**Kick-off memo: modular tower UPS for small server rooms**

Our customers run one or two racks in rooms without a plant area. They need a double-conversion uninterruptible power supply: a floor-standing tower behind front bezels, with exchangeable power and battery modules. When a module fails today, they lose the load or wait for a technician. Plan for 1,500 cabinets a year.

**Power**
- 12 kW at 230 V single phase with any one power module failed or removed.
- 3 minutes on battery at that load, until a generator takes over.
- The load stays fed, from raw mains if need be, through an overload and while an electrician isolates the electronics.
- Hardwired behind a 100 A supply breaker, with 16 to 35 mm² conductors in 1 1/4 inch conduit.
- When the mains fails, the input terminals must be dead, even with one power semiconductor shorted.

**Exchange**
- One person swaps any module from the front, without tools, while the load runs.
- No module above 20 kg, and no pull above 100 N.
- A module is off load before its contacts part, and cannot be pulled straight out onto the floor.
- Bezels stay on below 15 N and come off by hand below 60 N.

**Size and place**
- The body passes a 450 mm rack opening. At most 900 mm deep and 800 mm high, over everything except the conduits.
- At most 300 kg complete, for lifts and raised floors.
- It is rolled into place and must not tip at 10° while rolling. It then stands firmly on a floor that is 5 mm out of level.

**Safety and surroundings**
- Dry indoor room, IP20. A 12 mm finger reaches nothing live, also in an empty module bay.
- Air enters at the front and leaves at the back, at most 15 K warmer at full load.
- Status display and keys on the front, which withstand a 50 N push.

Processes and suppliers are open.

# The design

## What "one module missing" does to the currents

I rate the cabinet at 13.5 kW, for some margin over 12 kW. Twelve-volt lead-acid blocks, twelve in series, give 144 V and about 120 V at the end of discharge. At 90% efficiency the 12 kW load then draws 12,000 / (0.9 × 120) = 111 A. Drawer connectors with 50 A poles decide how that current is shared.

| Choice | Option | At the brief's limit | Result |
|---|---|---|---|
| Power modules | 2 | 111 A in the one left | tripled poles needed |
| | 3 | 56 A in each of two | still over 50 A |
| | **4** | 37 A in each of three | one pole is enough |
| Battery strings | 2 | 56 A each | over 50 A |
| | **3** | 37 A each | chosen |
| String of 12 blocks | one drawer | 12 × 2.45 = 29.4 kg | over 20 kg |
| | **two drawers** | 14.7 kg of blocks each | chosen |
| Ten modules, 92 mm apart | one column | 920 mm | over 800 mm |
| | **two columns** | 460 mm | chosen |
| Module lock | thumbscrew only | only the plug's short pin takes the module off load, once it moves | loses |
| | **lever with switch, and a screwed bracket** | switch opens first | chosen |

So there are four power modules of 4.5 kW and six battery modules. At the full 13.5 kW the battery gives 125 A, or 42 A a string.

## One module size from the battery block

A 151 × 94 × 65 mm block lies on its side. Two across with a 6.5 mm gap take 194.5 mm, so the module is 198 mm wide. Three deep with foam between them fill a 460 mm pocket. Board and plug bring the length to 535 mm. A height of 85 mm leaves room for leads over the blocks and takes an 80 mm fan in the power module.

Batteries go in the lower three rows, where their weight helps. Five rows, the base and a top compartment for display, controls and switchgear add up to 695 mm.

## Letting go in the right order

The lever at the module's left slides up 6 mm. Its teeth sit 4 mm deep in the shelf. The leaf of the ready switch needs only 2.5 mm to let go, so the module is told to leave the load before it can move. An extension spring pulls the lever down with 0.36 N/mm × 8.5 mm = 3 N, rising to 5 N when lifted. The bracket, held by a captive thumbscrew, is the second catch.

Two lanced tongues under each tray stop the module 357 mm out. Its centre is then past the shelf's edge, so it droops until its tail bears on the sheet above. The user takes it in both hands, lifts it 2 mm and draws it clear.

Each side has 0.7 mm of play, and the tray's tail tapers by 2.8 mm, so the guides take in a tray that is 3.5 mm off line, though the lid's square corners allow only 1.9 mm. Guide pins then centre a socket that floats 2 mm. A rib keeps power modules out of the battery bays.

## Air that passes the batteries by

I estimate the losses at 1,440 W. A 15 K rise needs 1,440 / (1.2 × 1,005 × 15) = 0.080 m³/s. With one module out, six fans remain, at 13 l/s each and more for what blows back through the empty bay; their free delivery is 33 l/s. Shelves and divider run back to the bulkhead and keep most of the warm air in the upper rows; some can leak through the slots in which the tongues run. The four trays' backs have 240 cm² of openings, the bulkhead 270 and the rear panel 324.

## Frame, wheels and feet

Walls, shelves, divider, bulkhead, deck and header form a welded cage on a folded base. Channels spread the castors' load. On an uneven floor two opposite wheels can carry nearly everything: at 300 kg that is 150 kg each, their full rating.

With all wheels turned inward, support lies 106 mm from the middle. Tipping at 10° would need a centre of mass 106 / tan 10° = 601 mm up, which is above every module. Four M12 feet then take the load. They can lift the cabinet 8 mm.

## Keeping the load fed and the inlet dead

A thyristor switch joins input and output on overload. A manual bypass breaker lets the electrician open both other breakers. Its guard holds a switch down, so removing the guard first sends the load to the thyristor bypass. A contactor ahead of rectifiers and thyristors drops when the mains fails. Two control units, on a common 12 V bus with two supplies, watch the modules.

## Materials and processes

| Pieces | Material | Process at this volume | What it asks |
|---|---|---|---|
| Base, outer panels | steel DC01, 2 and 1.2 mm | punch, fold, powder coat | punched from outside, burr inside |
| Walls, divider, bulkhead, deck, header, display bracket, castor beams, trays | galvanised DX51D, 1 to 2 mm | punch, fold | one bend radius, tapped collars |
| Shelves, module lids | galvanised DX51D | blanking die, fold; 6,000 to 15,000 a year | outline in one stroke |
| Lock levers, securing brackets | S355, 1.5 mm | progressive die, zinc plate; 15,000 a year | rounded corners |
| Bezels, display housing | PC-ABS V0 | injection moulding | 2.5 mm walls, draft, slides for side grips |
| Keypad | silicone | pressed | thin mat |
| Busbars | copper, 15 × 5 mm | saw, drill, tap, tin | plain bar |
| Heat sinks | aluminium 6063-T6 | extrude, saw, drill | constant section |
| Foot plates | S235 | saw, drill, tap, weld in | 16 mm of thread |
| Springs; film and foam | spring steel; PC, foam | coil; steel-rule die | hooks; rounded corners |
| Boards | FR4 | etch, place, solder | wide copper |

Bought: batteries, fans, chokes, transistor modules, connectors, breakers, terminals, filters, contactor, supplies, castors, feet, bezel clips and screws.

## Order of assembly

1. Weld the foot plates into the base and coat it. Fit beams, castors and feet.
2. Weld the cage in a fixture and screw it to the base.
3. Fit sockets, busbars, switchgear, controls and display, and wire them.
4. Fit side panels, the switch plate with its breakers, guard, top cover, rear panel and terminal box.
5. Slide in the modules, built aside, with levers and brackets up. Press on the bezels.

## Check against the brief

| Target | Verdict |
|---|---|
| 12 kW, one module out | not shown yet: 3 × 4.5 = 13.5 kW by rating, but the heat in a module's sinks and chokes at 4.5 kW has to be worked out and tested |
| 3 minutes on battery | to be tested; 37 A takes 1.9 Ah from 9 Ah blocks |
| Fed through overload and service | to be tested |
| 100 A supply, conductors, conduit | met for supply and conductors: 13,500 / 0.9 / 230 = 65 A; 35 mm² clamps; knockouts in the terminal box. A conduit on the right needs a tight elbow to clear the breakers; the first handle is 30 mm from the box, so an elbow that fits must be found before release, or that knockout moved |
| Dead input terminals | to be tested with sound thyristors. Not met with a shorted one: through it the inverter also feeds the transformer that senses the mains, so another way to detect this fault has to be designed and tested |
| One person, front, no tools | met for the tools: clips, thumbscrew and lever work by hand; the swap under load is to be tested. If the mains fails with a battery module out, the other strings carry 111 / 2 = 56 A each, so their 50 A poles must give way to stronger ones |
| Module 20 kg | met: 14.7 kg of blocks and about 3 kg of steel and fittings; a power module is lighter |
| Pull 100 N | to be tested; friction alone may take 0.3 × 18 × 9.81 = 53 N |
| Off load first | to be tested for power modules; 2.5 mm against 4 mm. Not met for battery modules on load: the model has nothing yet that breaks their current, and their board must get a switch for it |
| Cannot be pulled straight out | not met; a level pull stops at 357 mm, but raising the lip by 1.4 × 558 / 190 = 4 mm frees the tongues. The model still has the tongues; before the design is released, a sprung catch must replace them, which holds at any tilt the bay allows until the user, with both hands on the module, releases it; it is to be tested with a full battery module, and may cost some room in the tray |
| Bezels 15 to 60 N | to be tested; clips rated 22 N a bay bezel, 44 N the top one |
| 450 opening, 900 deep, 800 high | met: 440, 800 and 695 mm, or 703 mm high with the feet fully out |
| 300 kg | to be weighed; estimate about 200 kg |
| No tipping at 10° | met |
| Firm on a floor 5 mm out | to be tested; 8 mm of lift is enough, but the base's rear corners need a load test |
| IP20, 12 mm finger | to be tested; bulkhead vents are 10.6 mm square |
| 15 K rise | to be tested |
| 50 N on the keys | to be tested; a strut carries it to the header |
| 1,500 a year | not costed; no press die serves under 6,000 pieces |

These weak spots stay open:
- At full lift a foot keeps only 8 mm of thread. A longer stud would hit the lowest shelf when a front foot is wound up.
- The rear feet stand 65 mm behind the walls, so the base's corners need a load test.
- The castors stand well inboard; the cabinet is meant to run on its feet.
- A module with a stopped fan has no flap against air blowing back, and hands its load to the others; the test of the 15 K rise must include this case.

design.py (build123d, millimetres) builds the pieces and their assembly, and ends with product, the parts list, where each made piece names the folder of its shop programs. Its other words: bodies: what moves as one, the first standing still; joins: how the copies of a body hold; joints: a tree, each at 0 in the pose drawn; stops: copies that meet at the end of a range; springs: their two ends; cables: drawn only; order: each copy with the way it comes from, and how far; show: about six seconds of the product at work; yearly: how many are made in a year; spec: the ratings, loads, sizes and flows of such a product; tools: tool points with their payload. Part 1 of 3:

FILE: design.py
"""Modular online UPS, 15 kVA: a ten-bay tower with four power modules and six battery modules."""
from functools import cache
from itertools import combinations, pairwise
from math import cos, radians, sin, sqrt, tan

from build123d import *


# Cabinet; its pieces share one datum: the floor, the middle plane and the posts' front face
WIDTH, DEPTH, HEIGHT = 440, 690, 695
SHEET, THIN, PLATE, CATCH = 1.2, 1, 2, 1.5  # cabinet, modules, base, catches; bend radius = thickness
CORNER = 2.5  # a flange ends this far short of the next
BASE_Z, FIRST_ROW, ROW_PITCH, BAY_PITCH = 63, 91, 92, 203
ROWS = [FIRST_ROW + ROW_PITCH * i for i in range(5)]
POWER_ROWS = ROWS[3:]
DECK_Z, FLOOR_Z = ROWS[-1] + ROW_PITCH, BASE_Z + PLATE
SIDE, INSIDE, WALL_X, BACK = WIDTH / 2, WIDTH / 2 - SHEET, BAY_PITCH - SHEET / 2, DEPTH - SHEET
SHELF_Y, FACE_Y, HEADER_Y, RIM_Z, HEADER_TOP = 5, 29, 57, 683, 682
DECK_Y, WALL_END, SPLIT_Z, PAINT_GAP = 80, 590, 537, 0.5  # the back is split under the switchgear
HEM_R, HEM, GUIDE, STOP_X = 1, 9, 14, 62  # a shelf's front hem, its side guides, and where its two rear tabs begin
POST_X, PIN_Z, PIN_D, CLIP_W, CLIP_SLOT = 209.5, 26.5, 4.5, 7, (8, 5)
CASTOR_X, CASTOR_Y, CASTOR_BOLTS, WHEEL_D, WHEEL_W, TRAIL = 128, (114, 576), 64, 50, 32, 22
FOOT_X, FOOT_Y, FOOT_LIFT, FOOT_PAD, FOOT_NECK, FOOT_TOP = 195, (35, 655), (12, 32), 10, 17, 77
FOOT_PLATE, FOOT_PLATE_Z, LOCK_NUT = (25, 30, 16), BASE_Z - 2, 10.8
BOX_X, BOX_Z, BOX_BACK, KNOCKOUT_D = (-199, 30), (556, 667), DEPTH + 67 - SHEET, 44
SINK_D, SINK_H, M3_CLEAR, M4_CLEAR, BRIDGE_W = 4.8, 0.7, 3.4, 4.5, 5  # countersink of the flat screws; clearance holes; lanced bridges

# Bezels
WALL, DRAFT, SEAM, EDGE_R = 2.5, 1, 3, 1.5
INSIDE_R, ROOT_R = WALL / 2, 0.6  # where walls meet, and at the roots of ribs and bosses
BOW, BOW_AXES, SLANT, BROW_Y = 43, (750, 635), 30, 20
BEZEL_H = ROW_PITCH - SEAM
LOUVRE, LOUVRE_PITCH, LOUVRE_IN, LOUVRE_ARC = 3.8, 7.8, 30, 43
TOP_LOUVRE_Z, TOP_LOUVRE_OUT, TOP_LOUVRE_IN = 562, 205, (30, 30, 30, 98, 136, 165, 190)
GROOVE_R, GROOVE_DEPTH, NICHE_Z, GROOVE_WINDOW, GROOVE_PITCH = 14, 13, 560, (7.5, 21), 26.5
SCOOP_Y, SCOOP_R, SCOOP_TILT, SCOOP_BLEND = 28.5, 72, 10, 15
GRIP_Y, GRIP_H, GRIP_DEPTH = 11, 60, 15
RECESS, RECESS_DEPTH = [(6, 591), (6, 627), (26, 664), (6, 664), (-12, 632), (-12, 591)], 6
BLADE, BLADE_Y = 1.2, 10  # the blade that carries a spring clip

# Display; x across, y up the slanted face, z out of it
PANEL_W, PANEL_TOP, PANEL_SIDE, PANEL_LOW = 200, -8, -98, -110
SCREEN, SCREEN_BEVEL, SCREEN_Y, SCREEN_DEPTH = (80, 60), (100, 65), -50, 5
LCD, LCD_GAP, DISPLAY_PCB, MAT, SWITCH_H, KEY_PLAY = (92, 70, 4), 0.3, 1.6, 1, 5, 0.25
PCB_FRONT = -SCREEN_DEPTH - LCD_GAP - LCD[2]
KEYS = [*[(20 * i, -94, 13, 8) for i in range(-2, 3)], (72, -68, 13, 8), (72, -32, 13, 13)]
ALARM = (72, -51, 6, 6)
LAMPS = [*[(x, y, 6, 3.5) for x, y in ((-72, -40), (-82, -50), (-62, -50), (-72, -60))], ALARM]
DISPLAY_SOCKET, KEY_RESTS = (0, -45), [(x, KEYS[0][1]) for x in (-28, 28)]
BOSS_D, BOSS_H, PILOT = 8, 4, 2.3  # embossed seats of the board, and its screws' pilot holes

# Modules; datum: the middle of the face's lower edge
MODULE_W, MODULE_L, MODULE_H = 198, 535, 85
HALF, LID_Z, BULKHEAD_Y = MODULE_W / 2, MODULE_H - THIN, FACE_Y + MODULE_L + SHEET
LIP_X, LIP_REACH, LIP_H, STEP_X, STEP_Z = (-48, 83), 23, 15, 86, 70
FAN_X, FAN_Z, FAN, FAN_DEPTH, FAN_HOLES, FAN_BORE, FAN_CLEAR = (-39, 54), 43, 80, 38, 71.5, 75, 5.3  # fan 80
MIDDLE = sum(FAN_X) / 2
LEVER_X, LEVER_W, LEVER_H, LEVER_TAB, LEVER_Z, LIFT, SHOULDER = -88.5, 18, 60, 20, (14, 46), 6, 1.7
TONGUE, BITE, TOOTH = 14, 4, 14  # a catch's width, its depth in the shelf, and the length of the lever's ramped teeth
STUD_Z, SPRING_Y, SPRING_D, SPRING_WIRE, MICRO, MICRO_Y = 32, 6, 5, 0.45, (16, 8, 25), 15  # the lever's stud, spring and switch
SPRING_Z, LEAF_H = (LEVER_Z[0] + 1.5, STUD_Z - 1.5), STUD_Z - 1.5 - THIN
BRACKET_H, BRACKET_TAB, THUMB_Z, LED_Z, LED_HOLE = 26, 6, 13, (60, 44), 6
STANDOFF, PILLAR_D, POST_D = 8, 4.2, 7.1  # self-clinching standoffs: their length, and the shanks of M3 and M4
BRACKET_Y, WAVE, SLACK = STANDOFF - THIN, 1, 1.5  # the wave washer pressed flat; turns to the thumbscrew's clip
CLIP_DEPTH = BRACKET_Y + CATCH + WAVE + THIN + 0.7 * SLACK
LANCE_X, LANCE_Y, LANCE, LANCE_DROP, TAPER = 55, 345, 10, 1.4, (2.8, 8)  # a tray's safety catches and its tapered tail
RUN = LANCE_Y + FACE_Y - SHELF_Y - HEM - 3  # a module stops here, two thirds out, until it is lifted
PCB, PCB_Z, PCB_HALF, PCB_END = 2, STANDOFF, 92, MODULE_L - 2
POWER_PCB_Y, BATTERY_PCB_Y = 46, 491
PLUG_Z, PLUG_Y, PLUG_NOSE, NOSE_L, GUIDE_PIN_X, GUIDE_PIN_L, INSERT = 18, PCB_END - 10, (70, 16), 14, 43, 26, 8  # drawer connector
SOCKET_BODY, SOCKET_L, FLOAT, ARM = (96, 21), 32, 2, 1.2
SOCKET_HOLE = (SOCKET_BODY[0] + 2 * (FLOAT + ARM), SOCKET_BODY[1] + 2 * FLOAT)
CODE_X, CODE = -15, (4, 3)  # a rib in the lower six sockets keeps power modules out
BARS, STRING = ("LINE", "NEUTRAL", "PLUS", "MINUS", "OUT"), ("HIGH", "LOW")  # a power module's poles, and a battery module's
POLES = {name: 10 * (i - 3) for i, name in enumerate((STRING[0], *BARS, STRING[1]))}
VENT_Z, VENT_PITCH = 58, 6  # in a power module's back
BLOCK, BLOCK_GAP, BLOCK_Y, BLOCK_TAB, POCKET = (94, 151, 65), 6.5, 254, (16, 22.5), 460  # 12 V 9 Ah block on its side
STRIP, PAD, BLOCK_PITCH = (10, 440, 6), (70, 40, 5), BLOCK[1] + 3.3  # foam over the blocks, and between them for their tolerance
PIM, PIM_Y, PIM_HOLES = (45, 107, 17), 150, 93
FINS, FIN, FIN_PITCH, SINK_BASE, SINK_HEIGHT, SINK_L = 12, 1.6, 7, 6, 56, 150
CHOKE_X, CHOKE_Y, CHOKE_D, CHOKE_H, CHOKE_BASE = (-61, 0, 61), 278, 58, 48, 3
FILM, SINK_STACK = 0.5, 1.8  # under a board; the washers of a sink screw
FAN_SOCKET_Y, READY_SOCKET_X, BATTERY_TABS, LAMP_SOCKET = 52, -68, ((-82, 497), (82, 495)), (-76, 528)

# Busbars, control units and switchgear
BAR, BAR_PITCH, BAR_END, BAR_FEED, INSULATOR_H = (15, 5), 20, 12, 45, 30
BAR_X = {name: BAR_PITCH * (i - 2) for i, name in enumerate(BARS)}
BAR_Y = BULKHEAD_Y + SHEET + INSULATOR_H
AC_HOLES, DC_HOLES = [0, ROW_PITCH, ROW_PITCH + BAR_FEED], [z - FIRST_ROW for z in ROWS]
CONTROL_W, CONTROL_L, CONTROL_H, CONTROL_PCB = 68, 130, 40, (60, 118, 1.6)
CONTROL_SOCKETS, CONTROL_RAIL, GROMMET_D, SMALL_GROMMET_D = ((-15, 105), (16, 105), (18, 120)), 7, 40, 16
LUG_STACK, STUD_FLANGE, THROW, PIVOT = 2, 2, 25, 4  # under a lug screw and an earth nut; a breaker's handle
FILTER, SWITCH, CONTACTOR, SUPPLY, SENSOR, FUSE = (90, 160, 60), (90, 120, 85), (70, 60, 80), (90, 80, 36), (40, 36, 34), (60, 18, 28)
EAR, POWER_WAYS, SIGNAL_WAYS = 10, (6, 20, 32, 36), (4, 8, 16, 14)  # a unit's screws beyond its sides; terminals: poles, pitch, height, depth
BREAKER_Z, GUARD_W, GUARD_Z = 615, 28, DECK_Z + LEAF_H

UP, DOWN, FRONT, REAR, LEFT, RIGHT = (0, 0, 1), (0, 0, -1), (0, -1, 0), (0, 1, 0), (-1, 0, 0), (1, 0, 0)
ABOVE, BELOW = (Align.CENTER, Align.CENTER, Align.MIN), (Align.CENTER, Align.CENTER, Align.MAX)
SIGNS = (-1, 1)


def seats(way, points):
    """Places on a face that looks along way: for holes, and for what sits in them."""
    return [Plane(p, REAR if way[0] else RIGHT, way).location for p in points]


def sunk(places, depth):
    return [place * Pos(0, 0, -depth) for place in places]


def side_seats(points, signs=SIGNS, x=SIDE):
    return [place for s in signs for place in seats((s, 0, 0), [(s * x, y, z) for y, z in points])]


BAYS = [Pos(s * BAY_PITCH / 2, FACE_Y, z) for z in ROWS for s in SIGNS]
BATTERY_BAYS, POWER_BAYS = BAYS[:6], BAYS[6:]
BEZELS = [Pos(0, 0, z + ROW_PITCH / 2) for z in ROWS]
DISPLAY = Plane((0, BROW_Y, HEIGHT), RIGHT, (0, -cos(radians(SLANT)), sin(radians(SLANT))))
CASTORS = [Pos(s * CASTOR_X, y, 0) for y in CASTOR_Y for s in SIGNS]
FEET = [Pos(s * FOOT_X, y, z) for y, z in zip(FOOT_Y, FOOT_LIFT) for s in SIGNS]
FOOT_SEATS = seats(UP, [(s * FOOT_X, y, FOOT_PLATE_Z) for y in FOOT_Y for s in SIGNS])
BOLT_GRID = [(a * CASTOR_BOLTS / 2, b * CASTOR_BOLTS / 2) for a in SIGNS for b in SIGNS]
CASTOR_SEATS = [castor * place for castor in CASTORS for place in seats(DOWN, [(x, y, BASE_Z) for x, y in BOLT_GRID])]
BASE_SEATS = seats(DOWN, [(s * 192, y, BASE_Z) for s in SIGNS for y in (100, 335, 570)])
TO_WALL, TO_BASE = [(15, z) for z in (112, 295, 478)], [(y, 76) for y in (168, 348, 528)]
TO_HEADER, TO_DECK, TO_COVER = [(67, 572), (67, 668)], [(388, 637), (622, 677)], [(243, 688), (502, 688)]
TO_SIDE = TO_WALL + TO_BASE + TO_HEADER + TO_DECK
POST_SEATS = seats(FRONT, [(s * POST_X, 0, z + 82) for s in SIGNS for z in ROWS[::2]])
PIN_SEATS = seats(FRONT, [(-POST_X, 0, z + ROW_PITCH / 2 + s * PIN_Z) for z in ROWS for s in SIGNS])
CLIP_SEATS = seats(FRONT, [(s * POST_X, 0, z + ROW_PITCH / 2) for z in ROWS for s in SIGNS])
TOP_CLIP_SEATS = seats(FRONT, [(s * POST_X, HEADER_Y, z) for z in (580, 673) for s in SIGNS])
REAR_SEATS, PLATE_SEATS = (seats(REAR, [(s * POST_X, DEPTH, z) for s in SIGNS for z in zs]) for zs in ((110, 315, 520), (560, 670)))
COVER_SEATS = seats(REAR, [(s * 100, DEPTH, 687) for s in SIGNS])
BOX_SEATS = seats(REAR, [(x, DEPTH + SHEET, z) for x in (BOX_X[0] + 25, BOX_X[1] - 25) for z in (BOX_Z[0] - 9, BOX_Z[1] + 9)])
ACCESS_SEATS = seats(REAR, [(x, BOX_BACK + SHEET, z) for x in (BOX_X[0] + 55, BOX_X[1] - 55) for z in (BOX_Z[0] + 9, BOX_Z[1] - 9)])
BREAKERS = seats(REAR, [(x, DEPTH, BREAKER_Z) for x in (70, 120, 170)])  # input, output, manual bypass
BREAKER_SEATS = [breaker * Pos(0, s * 26, 0) for breaker in BREAKERS for s in SIGNS]
HANDLES = [breaker * Pos(0, 0, -PIVOT) * Rot(s * THROW, 0, 0) for breaker, s in zip(BREAKERS, (1, 1, -1))]  # on, on, off
GUARD, GUARD_SEAT = Pos(BREAKERS[2].position.X, 0, 0), BREAKERS[2] * Pos(0, -36, 0)
GUARD_SWITCH = GUARD * Pos(0, 668, DECK_Z) * Rot(0, 0, -90)
TERMINAL, SIGNALS = seats(REAR, [(-85, DEPTH, 647), (170, DEPTH, 671)])
TERMINALS = [(TERMINAL, POWER_WAYS), (SIGNALS, SIGNAL_WAYS)]
TERMINAL_SEATS = [place * Pos(s * (poles * pitch / 2 + EAR), 0, 0) for place, (poles, pitch, _, _) in TERMINALS for s in SIGNS]
EARTH, = seats(FRONT, [(-170, BACK, 600)])
FILTERS, SUPPLIES = ([Pos(s * x, y, DECK_Z) for s in SIGNS] for x, y in ((120, 440), (140, 280)))
BYPASS, BACKFEED, *SMALL_UNITS = (Pos(0, y, DECK_Z) for y in (270, 555, 365, 415, 460, 495))
SENSORS, FUSES = SMALL_UNITS[:2], SMALL_UNITS[2:]
UNITS = [(FILTERS, FILTER), ([BYPASS], SWITCH), ([BACKFEED], CONTACTOR), (SUPPLIES, SUPPLY), (SENSORS, SENSOR), (FUSES, FUSE)]
UNIT_SEATS = [unit * Pos(s * (size[0] / 2 + EAR), 0, 0) for units, size in UNITS for unit in units for s in SIGNS]
DECK_GROMMET, DECK_EARTH = Pos(0, 640, DECK_Z), Pos(-170, 620, DECK_Z)
HEADER_GROMMET, = seats(FRONT, [(0, HEADER_Y + SHEET, 636)])
CONTROLS = [Pos(s * 148, HEADER_Y + SHEET - THIN, DECK_Z + CONTROL_RAIL) for s in SIGNS]
CONTROL_SEATS = seats(FRONT, [(s * 41, 0, 20) for s in SIGNS])
CONTROL_PILLARS = seats(UP, [(0, y, PCB_Z) for y in (18, 116)])
BROW_SEATS = seats(UP, [(s * 70, 47, HEADER_TOP + SHEET) for s in SIGNS])
DISPLAY_BOSSES = seats(DOWN, [(s * 90, y, PCB_FRONT - DISPLAY_PCB) for s in SIGNS for y in (-30, -84)])
AC_BARS = seats(REAR, [(BAR_X[name], BAR_Y, POWER_ROWS[0] + PLUG_Z) for name in ("LINE", "NEUTRAL", "OUT")])
DC_BARS = seats(REAR, [(BAR_X[name], BAR_Y, FIRST_ROW + PLUG_Z) for name in ("PLUS", "MINUS")])
INSULATORS = [Pos(0, -INSULATOR_H, z) * bar for bars, zs in ((AC_BARS, AC_HOLES[:2]), (DC_BARS, DC_HOLES[::2])) for bar in bars for z in zs]
LUG_SEATS = [Pos(0, BAR[1], z) * bar for bars, zs in ((AC_BARS, AC_HOLES), (DC_BARS, DC_HOLES)) for bar in bars for z in zs]
LEVER_SEATS, (LEVER_STUD,) = seats(FRONT, [(LEVER_X, 0, z) for z in LEVER_Z]), seats(REAR, [(LEVER_X, -CATCH, STUD_Z)])
LEVER_SWITCH, MICRO_GRID = Pos(LEVER_X, MICRO_Y, THIN), [(s * MICRO[0] / 4, 0, 0) for s in SIGNS]
SWITCH_SEATS, GUARD_SWITCH_SEATS = ([switch * place for place in sunk(seats(DOWN, MICRO_GRID), -t)] for switch, t in ((LEVER_SWITCH, THIN), (GUARD_SWITCH, SHEET)))
THUMB_SEAT, GREEN_SEAT, RED_SEAT = seats(FRONT, [(MIDDLE, 0, z) for z in (THUMB_Z, *LED_Z)])
FAN_SEATS = seats(FRONT, [(x, 0, FAN_Z) for x in FAN_X])
FAN_GRID = [Pos(a * FAN_HOLES / 2, b * FAN_HOLES / 2, 0) for a in SIGNS for b in SIGNS]
PLUG_SEATS = seats(REAR, [(s * (GUIDE_PIN_X + 10), MODULE_L, PLUG_Z + 1) for s in SIGNS])
GUIDE_SEATS = seats(REAR, [(s * GUIDE_PIN_X, MODULE_L - THIN, PLUG_Z) for s in SIGNS])
POWER_LID_SEATS = side_seats([(y, 77) for y in (50, MODULE_L - 50)], x=HALF)
BATTERY_LID_SEATS = seats(UP, [(s * 72, y, MODULE_H) for s in SIGNS for y in (9, MODULE_L - 9)])
BATTERY_PILLARS = seats(UP, [(s * 50, BATTERY_PCB_Y + 4.5, PCB_Z) for s in SIGNS])
CHOKE_PILLARS = seats(UP, [(x, CHOKE_Y, PCB_Z) for x in CHOKE_X])
POWER_PILLARS = seats(UP, [(MIDDLE, PIM_Y, PCB_Z), (0, 378, PCB_Z), *[(s * 86, y, PCB_Z) for s in SIGNS for y in (58, 236, 450)]]) + CHOKE_PILLARS
BOARD_PILLARS = POWER_PILLARS[:-len(CHOKE_X)]
BLOCKS = [Pos(s * (BLOCK[0] + BLOCK_GAP) / 2, BLOCK_Y + (i - 1) * BLOCK_PITCH, THIN) * Rot(0, 0, 90 + 90 * s) for i in range(3) for s in (1, -1)]
PAD_SEATS = [cell * seats((0, -s, 0), [(0, s * BLOCK[1] / 2, BLOCK[2] / 2)])[0] for cell in BLOCKS[2:4] for s in SIGNS]
PIMS = [Pos(x, PIM_Y, PCB_Z + PCB) for x in FAN_X]
PIM_GRID = [(0, s * PIM_HOLES / 2, 0) for s in SIGNS]
CHOKES = [Pos(x, CHOKE_Y, PCB_Z + PCB) for x in CHOKE_X]

# Holes for the leads of plugs, transistor modules and chokes: x, y, drill
POWER_PINS, BATTERY_PINS = ([(POLES[name], y, 2) for name in names for y in (-7, -2)] + [(4 * (i - 2.5), 7.5, 1) for i in range(6)] for names in (BARS, STRING))
PIM_PINS = [(x + 2 * a, y + 2 * b, 1.6) for y in (20.4, 10.2, 0) for x in (-13.1, -2.9) for b in SIGNS for a in SIGNS]
PIM_PINS += [(2.54 * (i - 2.5) - 8, -7.6, 1) for i in range(6)]
CHOKE_PINS = [(4 * a, 20 * b, 2) for b in SIGNS for a in SIGNS]


# Features
def block(xs, ys, zs, mode=Mode.ADD):
    with Locations((sum(xs) / 2, sum(ys) / 2, sum(zs) / 2)):
        Box(*(abs(b - a) for a, b in (xs, ys, zs)), mode=mode)


def bent(plane, path, span, t=SHEET):
    """Bent sheet that lies to the left of path, between two coordinates across the plane."""
    line = [Vector(p) for p in path]
    normals = [(b - a).normalized().rotate(Axis.Z, 90) for a, b in pairwise(line)]
    turns = list(pairwise([normals[0], *normals, normals[-1]]))
    other = [p + (a + b) * (t / (1 + a.dot(b))) for p, (a, b) in zip(line, turns)]
    with BuildSketch() as section:
        Polygon(*line, *other[::-1], align=None)
        for p, q, (a, b) in list(zip(line, other, turns))[1:-1]:
            outer, inner = (p, q) if a.cross(b).Z > 0 else (q, p)
            fillet(section.vertices().sort_by_distance(inner)[0], t)
            fillet(section.vertices().sort_by_distance(outer)[0], 2 * t)
    way = sum(plane.z_dir)
    extrude(plane.offset(way * span[0]) * section.sketch, span[1] - span[0], plane.z_dir * way)


def hem(y, z, xs):
    """An open hem, turned under the front edge y of a sheet whose top lies at z."""
    r = HEM_R + SHEET
    with BuildSketch(Plane.YZ.offset(xs[0])) as section:
        with Locations((y + r, z - r)):
            Circle(r)
            Circle(HEM_R, mode=Mode.SUBTRACT)
            Rectangle(r, 2 * r, align=(Align.MIN, Align.CENTER), mode=Mode.SUBTRACT)
        with Locations((y + r, z - 2 * r)):
            Rectangle(HEM - r, SHEET, align=Align.MIN)
    extrude(section.sketch, xs[1] - xs[0], RIGHT)


def holes(places, d, depth=SHEET):
    with Locations(*places):
        Cylinder(d / 2, depth, align=BELOW, mode=Mode.SUBTRACT)


def windows(places, size, depth=SHEET):
    with Locations(*places):
        Box(*size, depth, align=BELOW, mode=Mode.SUBTRACT)


def grid(place, pitch, columns, rows):
    return [place * spot for spot in GridLocations(pitch, pitch, columns, rows).local_locations]


def collars(places, thread, t=SHEET, height=1):
    """Tapped collars, drawn out of the sheet's far side."""
    with Locations(*places):
        Cylinder((thread + t) / 2, t + height, align=BELOW)
    holes(places, thread, t + height)


def countersinks(places, t=SHEET):
    holes(places, M3_CLEAR, t)
    with Locations(*places):
        Cone(M3_CLEAR / 2, SINK_D / 2, SINK_H, align=BELOW, mode=Mode.SUBTRACT)


def bosses(places, hole, t=SHEET):
    """Embossed seats; each place is the middle of a seat's top."""
    for depth, mode in ((0, Mode.ADD), (t, Mode.SUBTRACT)):
        with Locations(*sunk(places, depth)):
            Cone(BOSS_D / 2 + BOSS_H, BOSS_D / 2, BOSS_H, align=BELOW, mode=mode)
    if hole:
        holes(places, hole, t)

def bridges(places, length=24, height=4, t=THIN):
    """Lanced bridges on a floor."""
    for depth, mode in ((0, Mode.ADD), (t, Mode.SUBTRACT)):
        for place in sunk(places, depth):
            with BuildSketch(Plane(place * Rot(90, 0, 0))) as ramp:
                Trapezoid(length, height, 45, align=(Align.CENTER, Align.MIN))
            extrude(ramp.sketch, BRIDGE_W / 2, both=True, mode=mode)

def pillar_holes(places):
    holes(sunk(places, PCB_Z - THIN), PILLAR_D, THIN)


def on_left(places):
    return [place for place in places if place.position.X < 0]


# Cabinet
def make_base():
    top, gap, front, rear = FIRST_ROW - 1, 2 * CORNER, SHEET + PAINT_GAP, BACK - SHEET - PAINT_GAP
    with BuildPart() as base:
        bent(Plane.XZ, [(-INSIDE, top), (-INSIDE, BASE_Z), (INSIDE, BASE_Z), (INSIDE, top)], (front + gap, rear - gap), PLATE)
        bent(Plane.YZ, [(front, top), (front, BASE_Z), (rear, BASE_Z), (rear, top)], (gap - INSIDE, INSIDE - gap), PLATE)
        holes(CASTOR_SEATS, 6.6, PLATE)
        holes(BASE_SEATS, M4_CLEAR, PLATE)
        windows(sunk(FOOT_SEATS, FOOT_PLATE_Z - FLOOR_Z), [side + 0.1 for side in FOOT_PLATE[:2]], PLATE)
        holes(seats(FRONT, [(x, front, 76) for x in (-176, 0, 176)]), 7, PLATE)
        holes(seats(FRONT, [(s * x, front, 78) for x in (67, 193) for s in SIGNS]), M3_CLEAR, PLATE)
        collars(side_seats(TO_BASE, x=INSIDE), 3, PLATE)
    return base.part


def make_castor_beam():
    half, top = 47, FIRST_ROW - SHEET
    with BuildPart() as beam:
        bent(Plane.YZ, [(-half, top), (-half, FLOOR_Z), (half, FLOOR_Z), (half, top)], (-181, 181), PLATE)
        holes(seats(DOWN, [(s * CASTOR_X + x, y, FLOOR_Z) for s in SIGNS for x, y in BOLT_GRID]), 6.6, PLATE)
        windows([Pos(a * BAY_PITCH / 2 + b * LANCE_X, 0, top) for a in SIGNS for b in SIGNS], (2 * LANCE, 2 * half), 2)  # the trays' catches pass
    return beam.part


def make_foot_plate():
    with BuildPart() as plate:
        Box(*FOOT_PLATE, align=ABOVE)
        Hole(6)  # M12
    return plate.part


@cache
def make_left_wall():
    x, under_deck = -WALL_X - SHEET, DECK_Z - 2 * SHEET
    with BuildPart() as wall:
        bent(Plane.XY, [(x, WALL_END), (x, FACE_Y), (-INSIDE, FACE_Y), (-INSIDE, SHEET), (-WALL_X, SHEET)], (FIRST_ROW, under_deck - CORNER))
        bent(Plane.XZ, [(1.5 - INSIDE, under_deck), (x, under_deck), (x, FLOOR_Z), (-184, FLOOR_Z)], (DECK_Y, WALL_END))
        collars(side_seats(TO_WALL, [-1], INSIDE), 3)
        collars(sunk(on_left(POST_SEATS), SHEET), 3)
        collars(sunk(on_left(BASE_SEATS), PLATE), 4)
        holes(sunk(PIN_SEATS, SHEET), PIN_D + 2)
        windows(sunk(on_left(CLIP_SEATS), SHEET), (CLIP_SLOT[0], 8))
    return wall.part


def make_right_wall():
    return mirror(make_left_wall(), Plane.YZ)


def make_divider():
    with BuildPart() as divider:
        block((-SHEET / 2, SHEET / 2), (SHELF_Y, BULKHEAD_Y), (FIRST_ROW - SHEET, DECK_Z - SHEET))
        block((-1, 1), (0, SHELF_Y + HEM + 2), (DECK_Z - 6, DECK_Z), Mode.SUBTRACT)  # clears the deck's hem
    return divider.part


def make_shelf():
    half, front, end = (BAY_PITCH - SHEET) / 2, SHELF_Y - FACE_Y, MODULE_L + SHEET
    x, mouth, tail = half - CORNER, LANCE_Y - RUN, LANCE_Y + LANCE + 2
    with BuildPart() as shelf:
        bent(Plane.XZ, [(-half, GUIDE), (-half, -SHEET), (half, -SHEET), (half, GUIDE)], (mouth, end - 3))
        block((-x, x), (front + HEM_R + SHEET, mouth), (-SHEET, 0))
        hem(front, 0, (-x, x))
        block((2 - STOP_X, STOP_X - 2), (0, end), (-SHEET, 0))
        for xs in ((3 - half, -STOP_X), (STOP_X, half - 3)):  # the module's stop, and welded to the bulkhead
            bent(Plane.YZ, [(0, -SHEET), (end, -SHEET), (end, GUIDE)], xs)
        windows([Pos(LEVER_X, -TOOTH / 2 - 2, 0)], (TONGUE + 2, TOOTH - 3))  # latch seats
        windows([Pos(MIDDLE, -BRACKET_Y - CATCH / 2, 0)], (TONGUE + 2, CATCH + 2))
        windows([Pos(s * LANCE_X, (mouth + tail) / 2, 0) for s in SIGNS], (LANCE + 3, tail - mouth))  # the safety catches run here
    return shelf.part


def make_bulkhead():
    behind = Pos(0, BULKHEAD_Y - FACE_Y, 0)
    socket, vents = seats(FRONT, [(0, 0, PLUG_Z), (0, 0, VENT_Z)])
    with BuildPart() as bulkhead:
        bent(Plane.XY, [(-WALL_X, WALL_END), (-WALL_X, BULKHEAD_Y), (WALL_X, BULKHEAD_Y), (WALL_X, WALL_END)], (FIRST_ROW - 10, DECK_Z - 2))
        holes(INSULATORS, 4)
        windows([bay * behind * socket for bay in BAYS], SOCKET_HOLE)
        windows([spot for bay in POWER_BAYS for spot in grid(bay * behind * vents, 2 * VENT_PITCH, 15, 4)], (10.6, 10.6))  # each takes four holes of the tray, and stops a finger
    return bulkhead.part


def make_deck():
    under, top = DECK_Z - SHEET, HEIGHT - CORNER
    with BuildPart() as deck:
        bent(Plane.XZ, [(-INSIDE, top), (-INSIDE, under), (INSIDE, under), (INSIDE, top)], (DECK_Y, BACK - 3))
        block((-WALL_X + 1, WALL_X - 1), (SHELF_Y + HEM_R + SHEET, DECK_Y), (under, DECK_Z))
        hem(SHELF_Y, DECK_Z, (-WALL_X + 1, WALL_X - 1))
        collars(side_seats(TO_DECK + TO_COVER, x=INSIDE), 3)
        collars(UNIT_SEATS, 4)
        holes([DECK_GROMMET], GROMMET_D)
        countersinks(GUARD_SWITCH_SEATS)
        bridges([unit * Pos(s * 22, 73, -CONTROL_RAIL) * Rot(0, 0, 90) for unit in CONTROLS for s in SIGNS], 80, CONTROL_RAIL, SHEET)  # rails of the control units
    return deck.part


def make_header():
    y = HEADER_Y + SHEET
    with BuildPart() as header:
        bent(Plane.XY, [(-INSIDE, DECK_Y - 2), (-INSIDE, y), (INSIDE, y), (INSIDE, DECK_Y - 2)], (DECK_Z + 3, HEADER_TOP - 3))
        bent(Plane.YZ, [(39, HEADER_TOP - SHEET), (y, HEADER_TOP - SHEET), (y, DECK_Z), (DECK_Y - 2, DECK_Z)], (-196, 196))
        collars(side_seats(TO_HEADER, x=INSIDE), 3)
        collars(sunk(BROW_SEATS, SHEET), 4)
        collars(sunk([unit * place for unit in CONTROLS for place in CONTROL_SEATS], THIN), 4)
        windows([unit * seats(FRONT, [(0, THIN, 16)])[0] for unit in CONTROLS], (CONTROL_W + 2, 34))
        windows(sunk(TOP_CLIP_SEATS, SHEET), (CLIP_SLOT[0], 7))
        windows(grid(seats(FRONT, [(0, y, 586)])[0], 6.5, 28, 8), (5, 5))
        holes([HEADER_GROMMET], SMALL_GROMMET_D)
    return header.part


@cache
def make_left_panel():
    rear, step = [(-WALL_X, BACK), (-SIDE, BACK)], DECK_Z + 2
    with BuildPart() as panel:
        bent(Plane.XY, [*rear, (-SIDE, 0), (-WALL_X, 0)], (BASE_Z, DECK_Z))
        bent(Plane.XY, [*rear, (-SIDE, HEADER_Y + 3.5)], (DECK_Z, step))
        bent(Plane.XY, [*rear, (-SIDE, HEADER_Y), (-WALL_X, HEADER_Y)], (step, RIM_Z - 0.4))
        countersinks(side_seats(TO_SIDE, [-1]))
        holes(on_left(POST_SEATS), M3_CLEAR)
        holes(PIN_SEATS, PIN_D + 1)
        windows(on_left(CLIP_SEATS + TOP_CLIP_SEATS), CLIP_SLOT)
        collars(sunk(on_left(REAR_SEATS + PLATE_SEATS), SHEET), 4)
    return panel.part


def make_right_panel():
    return mirror(make_left_panel(), Plane.YZ)


def make_top_cover():
    with BuildPart() as cover:
        bent(Plane.XZ, [(SIDE, RIM_Z), (SIDE, HEIGHT), (-SIDE, HEIGHT), (-SIDE, RIM_Z)], (HEADER_Y + CORNER, BACK - CORNER))
        bent(Plane.YZ, [(BACK, RIM_Z - 3), (BACK, HEIGHT), (HEADER_Y, HEIGHT), (HEADER_Y, RIM_Z + 2)], (1 - WALL_X, WALL_X - 1))
        countersinks(side_seats(TO_COVER))
        collars(sunk(COVER_SEATS, SHEET), 4)
    return cover.part


def make_rear_panel():
    middle, field = seats(REAR, [(0, DEPTH, 448)])[0], (360, 165)
    with BuildPart() as panel:
        block((2 - SIDE, SIDE - 2), (BACK, DEPTH), (BASE_Z, SPLIT_Z - PAINT_GAP))
        holes(REAR_SEATS, M4_CLEAR)
        windows([middle], field)
        vents = [spot * Wire.make_rect(5, 5) for spot in grid(Pos(), 6.5, 54, 24)]
        extrude(middle * Face(Wire.make_rect(*field), vents), SHEET, FRONT)
    return panel.part


def make_switch_plate():  # stays on, with its conduits, when the rear panel comes off
    with BuildPart() as plate:
        block((2 - SIDE, SIDE - 2), (BACK, DEPTH), (SPLIT_Z + 3, HEIGHT - 1))
        bent(Plane.YZ, [(BACK - 14, SPLIT_Z), (DEPTH, SPLIT_Z), (DEPTH, DECK_Z)], (5 - WALL_X, WALL_X - 5))
        for xs in ((2 - SIDE, -WALL_X), (WALL_X, SIDE - 2)):
            block(xs, (BACK, DEPTH), (SPLIT_Z, DECK_Z))
        holes(PLATE_SEATS + COVER_SEATS, M4_CLEAR)
        holes(BREAKER_SEATS, M3_CLEAR)
        holes([GUARD_SEAT], POST_D)
        windows(BREAKERS, (30, 30))
        windows([BREAKERS[2] * Pos(0, BREAKER_Z - GUARD_Z - SHEET / 2, 0)], (GUARD_W + 1, 2))
        for place, (poles, pitch, height, _) in TERMINALS:
            windows([place], (poles * pitch + 1, height / 2 + 1))
        collars(sunk(BOX_SEATS, SHEET) + TERMINAL_SEATS, 4)
        windows([spot for place in seats(REAR, [(88, DEPTH, BREAKER_Z + s * 49) for s in SIGNS]) for spot in grid(place, 6.5, 15, 5)], (5, 5))
    return plate.part


def make_bypass_guard():
    """Blocks the manual bypass at OFF, and its tongue holds a switch down: taking it off sends the load to the static bypass first."""
    foot, roof, stop = BACK + STANDOFF, DEPTH + 15.5, BREAKER_Z - 1
    with BuildPart() as guard:
        path = [(foot, GUARD_SEAT.position.Z + 7), (foot, stop), (roof, stop), (roof, GUARD_Z + SHEET), (GUARD_SWITCH.position.Y - 4, GUARD_Z + SHEET)]
        bent(Plane.YZ, path, (-GUARD_W / 2, GUARD_W / 2))
        holes(sunk([GUARD.inverse() * GUARD_SEAT], -STANDOFF), M4_CLEAR)
    return guard.part


def make_terminal_box():
    (x0, x1), (z0, z1), y = BOX_X, BOX_Z, BOX_BACK
    flange = DEPTH + SHEET
    with BuildPart() as box:
        bent(Plane.YZ, [(flange, z0 - 16), (flange, z0), (y, z0), (y, z1), (flange, z1), (flange, z1 + 16)], (x0 + CORNER, x1 - CORNER))
        bent(Plane.XY, [(x1, DEPTH), (x1, y), (x0, y), (x0, DEPTH)], (z0 + CORNER, z1 - CORNER))
        holes(BOX_SEATS, M4_CLEAR)
        windows(seats(REAR, [((x0 + x1) / 2, y, (z0 + z1) / 2)]), (x1 - x0 - 28, z1 - z0 - 32))  # the terminals are wired with the conduits in place
        collars(sunk(ACCESS_SEATS, SHEET), 3)
        knockouts = seats(LEFT, [(x0, DEPTH + 33, z0 + 29)]) + seats(RIGHT, [(x1, DEPTH + 33, z0 + 29)])  # for 1 1/4 inch conduit
        with Locations(*knockouts):
            Cylinder(KNOCKOUT_D / 2, 0.8, align=ABOVE)
        holes(sunk(knockouts, SHEET - 0.8), KNOCKOUT_D, 0.8)
    return box.part


def make_terminal_cover():
    (x0, x1), (z0, z1) = BOX_X, BOX_Z
    with BuildPart() as cover:
        block((x0 + 3, x1 - 3), (BOX_BACK, BOX_BACK + SHEET), (z0 + 3, z1 - 3))
        countersinks(ACCESS_SEATS)
    return cover.part


# Bezels
def drafted(rim, size, z, taper=DRAFT, x=0, reach=110, mode=Mode.ADD):
    """A block that runs forward from the plane y = rim, with draft."""
    with BuildSketch(Plane.XZ.offset(-rim)) as outline:
        with Locations((x, z)):
            Rectangle(*size)
    extrude(outline.sketch, reach, taper=taper, mode=mode)


def bow(wall, z=0):
    with BuildSketch() as plan:
        Ellipse(*(axis - wall for axis in BOW_AXES))
    extrude(Pos(0, BOW_AXES[1] - BOW, z - 100) * plan.sketch, 200)


def soften(body, rim, ways):
    """Rounds the front edges of the outermost faces along these ways."""
    faces = [body.faces().sort_by(Axis((0, 0, 0), way))[-1] for way in ways]
    fillet([edge for edge in body.edges() if (edge @ 0.5).Y < rim - 1 and any(edge in face.edges() for face in faces)], EDGE_R)


def round_corners(room, mouth, radius=INSIDE_R):
    """Rounds the sharp edges of a room, which are the moulding's inside corners; mouth: the way that it opens."""
    rim = room.faces().sort_by(Axis((0, 0, 0), mouth))[-1]
    edges = [(edge, a, b) for a, b in combinations([face for face in room.faces() if face != rim], 2) for edge in a.edges() if edge in b.edges()]
    fillet([edge for edge, a, b in edges if a.normal_at(edge @ 0.5).get_angle(b.normal_at(edge @ 0.5)) > 30], radius)


@cache
def bay_body(wall, width=WIDTH):
    """A bay bezel's outside or, with a wall, the room inside it."""
    with BuildPart() as body:
        bow(wall)
        for s in SIGNS:
            along = (s * cos(radians(SCOOP_TILT)), -sin(radians(SCOOP_TILT)), 0)
            with Locations(Plane((s * SIDE, SCOOP_R - SCOOP_Y, 0), UP, along).location * Rot(0, 0, s * 90)):
                Cylinder(SCOOP_R - wall, 110)
        block((-SIDE - 10, SIDE + 10), (-2 * BOW, BOW), (-ROW_PITCH, ROW_PITCH), Mode.INTERSECT)
        fillet([body.edges().sort_by_distance((s * (SIDE - 35), -SCOOP_Y, 0))[0] for s in SIGNS], SCOOP_BLEND + wall)
        drafted(0, (width - 2 * wall, BEZEL_H - 2 * wall), 0, mode=Mode.INTERSECT)
        if not wall:
            soften(body, 0, (LEFT, RIGHT, UP, DOWN))
        with Locations((0, GROOVE_DEPTH - GROOVE_R - BOW, 0)):
            Cylinder(GROOVE_R + wall, ROW_PITCH, rotation=(0, 0, -90), mode=Mode.SUBTRACT)
    return body.part


@cache
def grip_pocket():
    """The finger pocket behind the right scoop."""
    with BuildPart() as pocket:
        with BuildSketch(Plane.YZ.offset(SIDE + 1)):
            with Locations((-GRIP_Y, 0)):
                Rectangle(BOW, GRIP_H, align=(Align.MAX, Align.CENTER))
        extrude(amount=-GRIP_DEPTH - 1, taper=DRAFT)
        add(bay_body(WALL, WIDTH + 10), mode=Mode.INTERSECT)
        round_corners(pocket, RIGHT, ROOT_R)
    return pocket.part


@cache
def bay_room():
    with BuildPart() as room:
        add(bay_body(WALL))
        for s in SIGNS:
            drafted(WALL - GRIP_Y, (2 * (GRIP_DEPTH + WALL), GRIP_H + 2 * WALL), 0, -DRAFT, s * SIDE, 30, Mode.SUBTRACT)
        round_corners(room, REAR)
    return room.part


def make_bay_bezel():
    with BuildPart() as bezel:
        add(bay_body(0))
        add([bay_room(), grip_pocket(), mirror(grip_pocket(), Plane.YZ, mode=Mode.PRIVATE)], mode=Mode.SUBTRACT)
        with BuildSketch(Plane.XZ):
            for z in [LOUVRE_PITCH * (i - 4.5) for i in range(10)]:
                with Locations((LOUVRE_IN, z)):
                    Rectangle(SIDE - WALL - sqrt(LOUVRE_ARC**2 - z**2) - LOUVRE_IN, LOUVRE, align=(Align.MIN, Align.CENTER))
            with Locations(*[(2 + GROOVE_WINDOW[0] / 2, GROOVE_PITCH * i) for i in (-1, 0, 1)]):
                RectangleRounded(*GROOVE_WINDOW, 1)
            mirror(about=Plane.YZ)
        extrude(amount=BOW + 1, mode=Mode.SUBTRACT)
        for s in SIGNS:  # a blade for the clip and two pointed pins at each end
            drafted(BLADE_Y, (CLIP_W, BLADE), 0, -DRAFT / 2, s * POST_X, BLADE_Y + GRIP_Y - WALL)
            with Locations(*seats(REAR, [(s * POST_X, WALL - GRIP_Y, z) for z in (-PIN_Z, PIN_Z)])):
                add(turned((0, 0), (PIN_D / 2 + 0.2, 0), (PIN_D / 2 - 0.2, 18), (0.7, 23), (0, 23)))
    return bezel.part


@cache
def top_body(wall):
    """The top bezel's outside or, with a wall, the room inside it."""
    low = DECK_Z + 0.5
    middle = (low + HEIGHT) / 2
    with BuildPart() as body:
        bow(wall, middle)
        drafted(HEADER_Y, (WIDTH - 2 * wall, HEIGHT - low - 2 * wall), middle, DRAFT / 2, mode=Mode.INTERSECT)
        split(bisect_by=DISPLAY.offset(-wall), keep=Keep.BOTTOM)
        fillet(body.edges().sort_by_distance((0, -BOW, DECK_Z + 35))[0], 10 - wall)
        if not wall:
            soften(body, HEADER_Y, (LEFT, RIGHT, UP))
        with BuildSketch(Plane.XZ.offset(BOW + GROOVE_R - GROOVE_DEPTH)):
            with Locations((0, NICHE_Z - 10)):
                SlotCenterToCenter(20, 2 * (GROOVE_R + wall), rotation=90)
            split(bisect_by=Plane.YZ)
        revolve(axis=Axis((0, GROOVE_DEPTH - GROOVE_R - BOW, 0), UP), revolution_arc=180, mode=Mode.SUBTRACT)
    return body.part


@cache
def side_recess():
    with BuildPart() as recess:
        with BuildSketch(Plane.YZ.offset(SIDE + 1)) as outline:
            Polygon(*RECESS, align=None)
            fillet(outline.vertices(), 1.5)
        extrude(amount=-RECESS_DEPTH - 1, taper=3 * DRAFT)
        round_corners(recess, RIGHT, ROOT_R)
    return recess.part

@cache
def top_room():
    (y0, z0), (y1, z1), (y2, z2) = RECESS[:3]
    with BuildPart() as pad:  # the wall behind a side recess
        with BuildSketch(Plane.YZ.offset(SIDE - RECESS_DEPTH - 2 * WALL)):
            Polygon((y0 + WALL, z0 - WALL), (y1 + WALL, z1 - 1), (y2 + WALL, z2 - 1), (y2 + WALL, z2 + WALL), (-BOW, z2 + WALL + 1), (-BOW, z0 - WALL - 1), align=None)
        extrude(amount=RECESS_DEPTH + 2 * WALL)
        drafted(HEADER_Y, (2 * (RECESS_DEPTH + WALL - 0.8), 120), z1, -DRAFT, SIDE, mode=Mode.INTERSECT)
    with BuildPart() as room:
        add(top_body(WALL))
        add([pad.part, mirror(pad.part, Plane.YZ, mode=Mode.PRIVATE)], mode=Mode.SUBTRACT)
        round_corners(room, REAR)
    return room.part

def panel_outline(grow=0):
    x, top = PANEL_W / 2 + grow, PANEL_TOP + grow
    with BuildSketch() as outline:
        with BuildLine():
            Polyline((x, PANEL_SIDE - grow), (x, top), (-x, top), (-x, PANEL_SIDE - grow))
            ThreePointArc((-x, PANEL_SIDE - grow), (0, PANEL_LOW - grow), (x, PANEL_SIDE - grow))
        make_face()
        fillet(outline.vertices(), max(3 + grow, 2))
    return outline.sketch


def make_top_bezel():
    with BuildPart() as ribs:  # each ends in the blade for a clip
        for place in TOP_CLIP_SEATS[1::2]:
            drafted(HEADER_Y + BLADE_Y, (2 * CLIP_W, BLADE), place.position.Z, -DRAFT / 2, POST_X + CLIP_W / 2)
        block((POST_X + CLIP_W / 2, WIDTH), (HEADER_Y - 4, DEPTH), (0, HEIGHT), Mode.SUBTRACT)
        add(top_body(0) + Pos(0, HEADER_Y + BLADE_Y, HEIGHT) * Box(WIDTH, 2 * BLADE_Y, HEIGHT, mode=Mode.PRIVATE), mode=Mode.INTERSECT)
        mirror(about=Plane.YZ)
    with BuildPart() as bezel:
        add(top_body(0))
        add([top_room(), side_recess(), mirror(side_recess(), Plane.YZ, mode=Mode.PRIVATE)], mode=Mode.SUBTRACT)
        with BuildSketch(Plane.XZ):
            for i, x in enumerate(TOP_LOUVRE_IN):
                with Locations((x, TOP_LOUVRE_Z + i * LOUVRE_PITCH)):
                    Rectangle(TOP_LOUVRE_OUT - x, LOUVRE, align=(Align.MIN, Align.CENTER))
            mirror(about=Plane.YZ)
        extrude(amount=BOW + 1, mode=Mode.SUBTRACT)
        extrude(DISPLAY * Pos(0, -0.5, 0) * panel_outline(1.4), 5, REAR, both=True, mode=Mode.SUBTRACT)
        add(ribs.part)
        fillet(bezel.edges(Select.NEW).filter_by(lambda edge: abs((edge % 0.5).Z) < 0.5), ROOT_R)
    return bezel.part


# Display
PANEL_DEPTH = DISPLAY_PCB + BOSS_H - PCB_FRONT


@cache
def panel_body(wall):
    """The display housing's outside or, with a wall, the room inside it."""
    with BuildPart() as body:
        extrude(Pos(0, 0, -PANEL_DEPTH) * panel_outline(-wall), PANEL_DEPTH - wall, taper=DRAFT)
        for size, z in ((SCREEN_BEVEL, -wall), (SCREEN, 1 - SCREEN_DEPTH - min(wall, 1))):
            with BuildSketch(Plane((0, SCREEN_Y, z))):
                Rectangle(size[0] + 2 * wall, size[1] + 2 * wall)
        loft(mode=Mode.SUBTRACT)
        if wall:
            fillet(body.edges().group_by(Axis.Z)[-1], INSIDE_R)
    return body.part


def caps(spots, grow=0):
    """The outlines of keys and lamps."""
    with BuildSketch() as outlines:
        for x, y, w, h in spots:
            with Locations((x, y)):
                if (x, y, w, h) == ALARM:
                    RectangleRounded(w + 2 * grow, h + 2 * grow, 0.7 + grow)
                else:
                    Ellipse(w / 2 + grow, h / 2 + grow) if w != h else Circle(w / 2 + grow)
    return outlines.sketch


def make_display_housing():
    with BuildPart() as housing:
        add(panel_body(0))
        add(panel_body(WALL), mode=Mode.SUBTRACT)
        windows([Pos(0, SCREEN_Y, 0)], SCREEN, SCREEN_DEPTH)
        extrude(caps(KEYS + LAMPS, 0.3), WALL, DOWN, mode=Mode.SUBTRACT)
        with Locations(*sunk(DISPLAY_BOSSES, DISPLAY_PCB)):
            Cone(3.1, 2.9, -PCB_FRONT - WALL, align=BELOW)
        fillet(housing.edges(Select.LAST).filter_by(GeomType.CIRCLE).group_by(Axis.Z)[-1], ROOT_R)
        holes(sunk(DISPLAY_BOSSES, DISPLAY_PCB), PILOT, -PCB_FRONT - 1.7)
    return housing.part


def make_keypad():
    with BuildPart() as keypad:
        with BuildSketch(Plane.XY.offset(-WALL)) as mat:
            Polygon((-86, -20), (-86, -92), (-56, -101), (56, -101), (86, -92), (86, -20), (56, -20), (56, -86), (-56, -86), (-56, -20), align=None)
            fillet(mat.vertices(), 2)
        extrude(amount=-MAT)
        for spots, proud in ((KEYS, 1.5), (LAMPS, 0.5)):
            extrude(Pos(0, 0, -WALL) * caps(spots), WALL + proud, UP)
        fillet(keypad.edges().group_by(Axis.Z)[-1], 1.2)
        with Locations(*[(x, y, -WALL - MAT) for x, y, _, _ in KEYS]):  # plungers
            Cylinder(1.5, -PCB_FRONT - WALL - MAT - SWITCH_H - KEY_PLAY, align=BELOW)
        with Locations(*[(s * x, y, -WALL - MAT) for s in SIGNS for x, y in ((60, -24), (80, -80), (52, -94), (10, -98))]):  # feet
            Cylinder(1.5, -PCB_FRONT - WALL - MAT, align=BELOW)
    return keypad.part


DISPLAY_PCB_OUTLINE = [(-95, -13), (-95, -92), (-55, -102), (55, -102), (95, -92), (95, -13)]


def make_display_board():
    with BuildPart() as board:
        with BuildSketch():
            Polygon(*DISPLAY_PCB_OUTLINE, align=None)
        extrude(amount=DISPLAY_PCB)
        holes([Pos(place.position.X, place.position.Y, DISPLAY_PCB) for place in DISPLAY_BOSSES], 3.2, DISPLAY_PCB)
    return board.part


def make_display_bracket():
    _, y, z = DISPLAY.to_local_coords(Vector(0, HEADER_Y - 2, HEADER_TOP + SHEET))
    knee, heel = y + (z + PANEL_DEPTH) * tan(radians(SLANT)), (PANEL_LOW - 3, -PANEL_DEPTH)
    _, *toe = DISPLAY.to_local_coords(Vector(0, HEADER_Y + SHEET, DISPLAY.from_local_coords((0, *heel)).Z))
    with BuildPart() as bracket:
        bent(Plane.YZ, [(y, z), (knee, -PANEL_DEPTH), (PANEL_SIDE - 8, -PANEL_DEPTH)], (-101, 101))
        bent(Plane.YZ, [(PANEL_SIDE, -PANEL_DEPTH), heel, toe], (-75, 75))  # a strut takes a push on the keys to the header
        holes([DISPLAY.location.inverse() * place for place in BROW_SEATS], M4_CLEAR)
        bosses([place * Rot(180, 0, 0) for place in DISPLAY_BOSSES], 3.2)
        bosses([Pos(*rest, PCB_FRONT - DISPLAY_PCB) for rest in KEY_RESTS], 0)
        windows([Pos(*DISPLAY_SOCKET, -PANEL_DEPTH)], (30, 16))
    return bracket.part


# Modules
def tray_walls(sides, ends):
    """A floor and four walls of these heights; the tails of the sides turn in, and lead the module between the guides."""
    (inward, length), tip = TAPER, MODULE_L - 1.5
    bent(Plane.XZ, [(-HALF, sides), (-HALF, 0), (HALF, 0), (HALF, sides)], (CORNER, tip - length - 1), THIN)
    for path, x in (([(0, ends), (0, 0), (LANCE_Y, 0)], HALF - CORNER), ([(LANCE_Y, 0), (MODULE_L, 0), (MODULE_L, ends)], HALF - inward - 2)):
        bent(Plane.YZ, path, (-x, x), THIN)
    for s in SIGNS:
        bent(Plane.XY, [(s * HALF, tip - 2 * length), (s * HALF, tip - length), (s * (HALF - inward), tip)][::s], (4, STEP_Z - 2), THIN)


def tray_fittings():
    """What both kinds of tray have: safety catches, and seats for lever, switch, bracket, lamps and plug."""
    for xs in [(s * LANCE_X - LANCE / 2, s * LANCE_X + LANCE / 2) for s in SIGNS]:  # a ramp going in, a stop coming out
        block(xs, (LANCE_Y, LANCE_Y + LANCE), (0, THIN), Mode.SUBTRACT)
        with BuildSketch(Plane.YZ.offset(xs[0])) as lance:
            Polygon((LANCE_Y, -LANCE_DROP), (LANCE_Y + LANCE, 0), (LANCE_Y + LANCE, THIN), (LANCE_Y, THIN - LANCE_DROP), align=None)
        extrude(lance.sketch, LANCE, RIGHT)
    collars(LEVER_SEATS, 3, THIN)
    countersinks(SWITCH_SEATS + PLUG_SEATS, THIN)
    holes([THUMB_SEAT], POST_D, THIN)
    holes([GREEN_SEAT, RED_SEAT], LED_HOLE, THIN)
    windows(seats(FRONT, [(LEVER_X, 0, STUD_Z + LIFT / 2)]), (4, LIFT + 4), THIN)
    windows(seats(FRONT, [(MIDDLE, 0, BRACKET_H + (LIFT - CATCH) / 2)]), (BRACKET_TAB + 0.5, LIFT + CATCH), THIN)
    windows(seats(REAR, [(0, MODULE_L, PLUG_Z)]), (2 * GUIDE_PIN_X + 9, PLUG_NOSE[1] + 4), THIN)


def make_power_tray():
    with BuildPart() as tray:
        tray_walls(LID_Z - 1, LID_Z)
        tray_fittings()
        holes(FAN_SEATS, FAN_BORE, THIN)
        holes([fan * spot for fan in FAN_SEATS for spot in FAN_GRID], FAN_CLEAR, THIN)
        countersinks(POWER_LID_SEATS, THIN)
        pillar_holes(POWER_PILLARS)
        windows(grid(seats(REAR, [(0, MODULE_L, VENT_Z)])[0], VENT_PITCH, 30, 8), (5, 5), THIN)
    return tray.part


def lip():
    bent(Plane.YZ, [(MODULE_L, MODULE_H), (-LIP_REACH, MODULE_H), (-LIP_REACH, MODULE_H - LIP_H)], LIP_X, THIN)


def make_power_lid():
    x = HALF - THIN
    with BuildPart() as lid:
        bent(Plane.XZ, [(x, STEP_Z), (x, MODULE_H), (-x, MODULE_H), (-x, STEP_Z)], (CORNER, MODULE_L - CORNER), THIN)
        block((CORNER - x, x - CORNER), (0, MODULE_L), (LID_Z, MODULE_H))
        lip()
        collars(sunk(POWER_LID_SEATS, THIN), 3, THIN)
    return lid.part


def make_battery_tray():
    flange, x = 16, STEP_X - CORNER
    with BuildPart() as tray:
        tray_walls(STEP_Z, STEP_Z)
        bent(Plane.YZ, [(flange, LID_Z), (0, LID_Z), (0, STEP_Z)], (-x, x), THIN)
        bent(Plane.YZ, [(MODULE_L, STEP_Z), (MODULE_L, LID_Z), (MODULE_L - flange, LID_Z)], (-x, x), THIN)
        tray_fittings()
        collars(sunk(BATTERY_LID_SEATS, THIN), 3, THIN)
        pillar_holes(BATTERY_PILLARS)
        bridges([Pos(a * 30, BLOCK_Y + b * (POCKET + BRIDGE_W) / 2, THIN) for a in SIGNS for b in SIGNS])  # stops of the blocks
        bridges([Pos(0, cell.position.Y, THIN) * Rot(0, 0, 90) for cell in BLOCKS[::2]])
        windows([spot for field in seats(FRONT, [(MIDDLE + s * 36, 0, 36) for s in SIGNS]) for spot in grid(field, 5, 6, 10)], (3.5, 3.5), THIN)
        holes(seats(FRONT, [(70, 0, 12), (80, 0, 12)]), 4, THIN)
        windows(side_seats([(75, 35)], x=HALF), (20, 26), THIN)
    return tray.part


def make_battery_lid():
    ledge = STEP_Z + THIN
    with BuildPart() as lid:
        bent(Plane.XZ, [(HALF, ledge), (STEP_X, ledge), (STEP_X, MODULE_H), (-STEP_X, MODULE_H), (-STEP_X, ledge), (-HALF, ledge)], (0, MODULE_L), THIN)
        lip()
        countersinks(BATTERY_LID_SEATS, THIN)
    return lid.part


def slots(places, d):
    """Upright slots that let a catch rise by LIFT past the pins at these places."""
    for place in places:
        with BuildSketch(Plane(place)) as slot:
            with Locations((0, -LIFT / 2)):
                SlotCenterToCenter(LIFT, d, rotation=90)
        extrude(slot.sketch, 2 * BRACKET_Y, mode=Mode.SUBTRACT)


def make_lock_lever():
    x, heel, neck = TONGUE / 2, 0.5, 4.5
    with BuildPart() as teeth:  # ramped behind, so that they ride over the shelf's edge and drop into their seat
        bent(Plane.XY, [(x, -TOOTH), (x, 0), (-x, 0), (-x, -TOOTH)], (-BITE, neck), CATCH)
        with BuildSketch(Plane.YZ) as outline:
            Polygon((1, heel), (1, neck), (-TOOTH, neck), (-TOOTH, -BITE), (1.2 - TOOTH, -BITE), (-2 * CATCH - 0.5, heel), align=None)
            fillet(outline.vertices().sort_by(Axis.X)[:3], 0.8)
        extrude(amount=x, both=True, mode=Mode.INTERSECT)
    with BuildPart() as lever:
        bent(Plane.YZ, [(0, neck + 2), (0, LEVER_H), (-LEVER_TAB, LEVER_H)], (-LEVER_W / 2, LEVER_W / 2), CATCH)
        fillet(lever.edges().filter_by(Axis.Y).group_by(Axis.Z)[0], 1.5)
        fillet(lever.edges().filter_by(Axis.Z).group_by(Axis.Y)[0], 2)
        block((2 * CATCH - x, x - 2 * CATCH), (-CATCH, 0), (heel, neck + 3))
        add(teeth.part)
        slots([Pos(-LEVER_X, 0, 0) * place for place in LEVER_SEATS], 4.2)
        holes(sunk([Pos(-LEVER_X, 0, 0) * LEVER_STUD], -CATCH), 3, CATCH)
    return lever.part


def make_lever_spring():
    return ring(SPRING_D - 2 * SPRING_WIRE, SPRING_D, 0, SPRING_Z[1] - SPRING_Z[0])
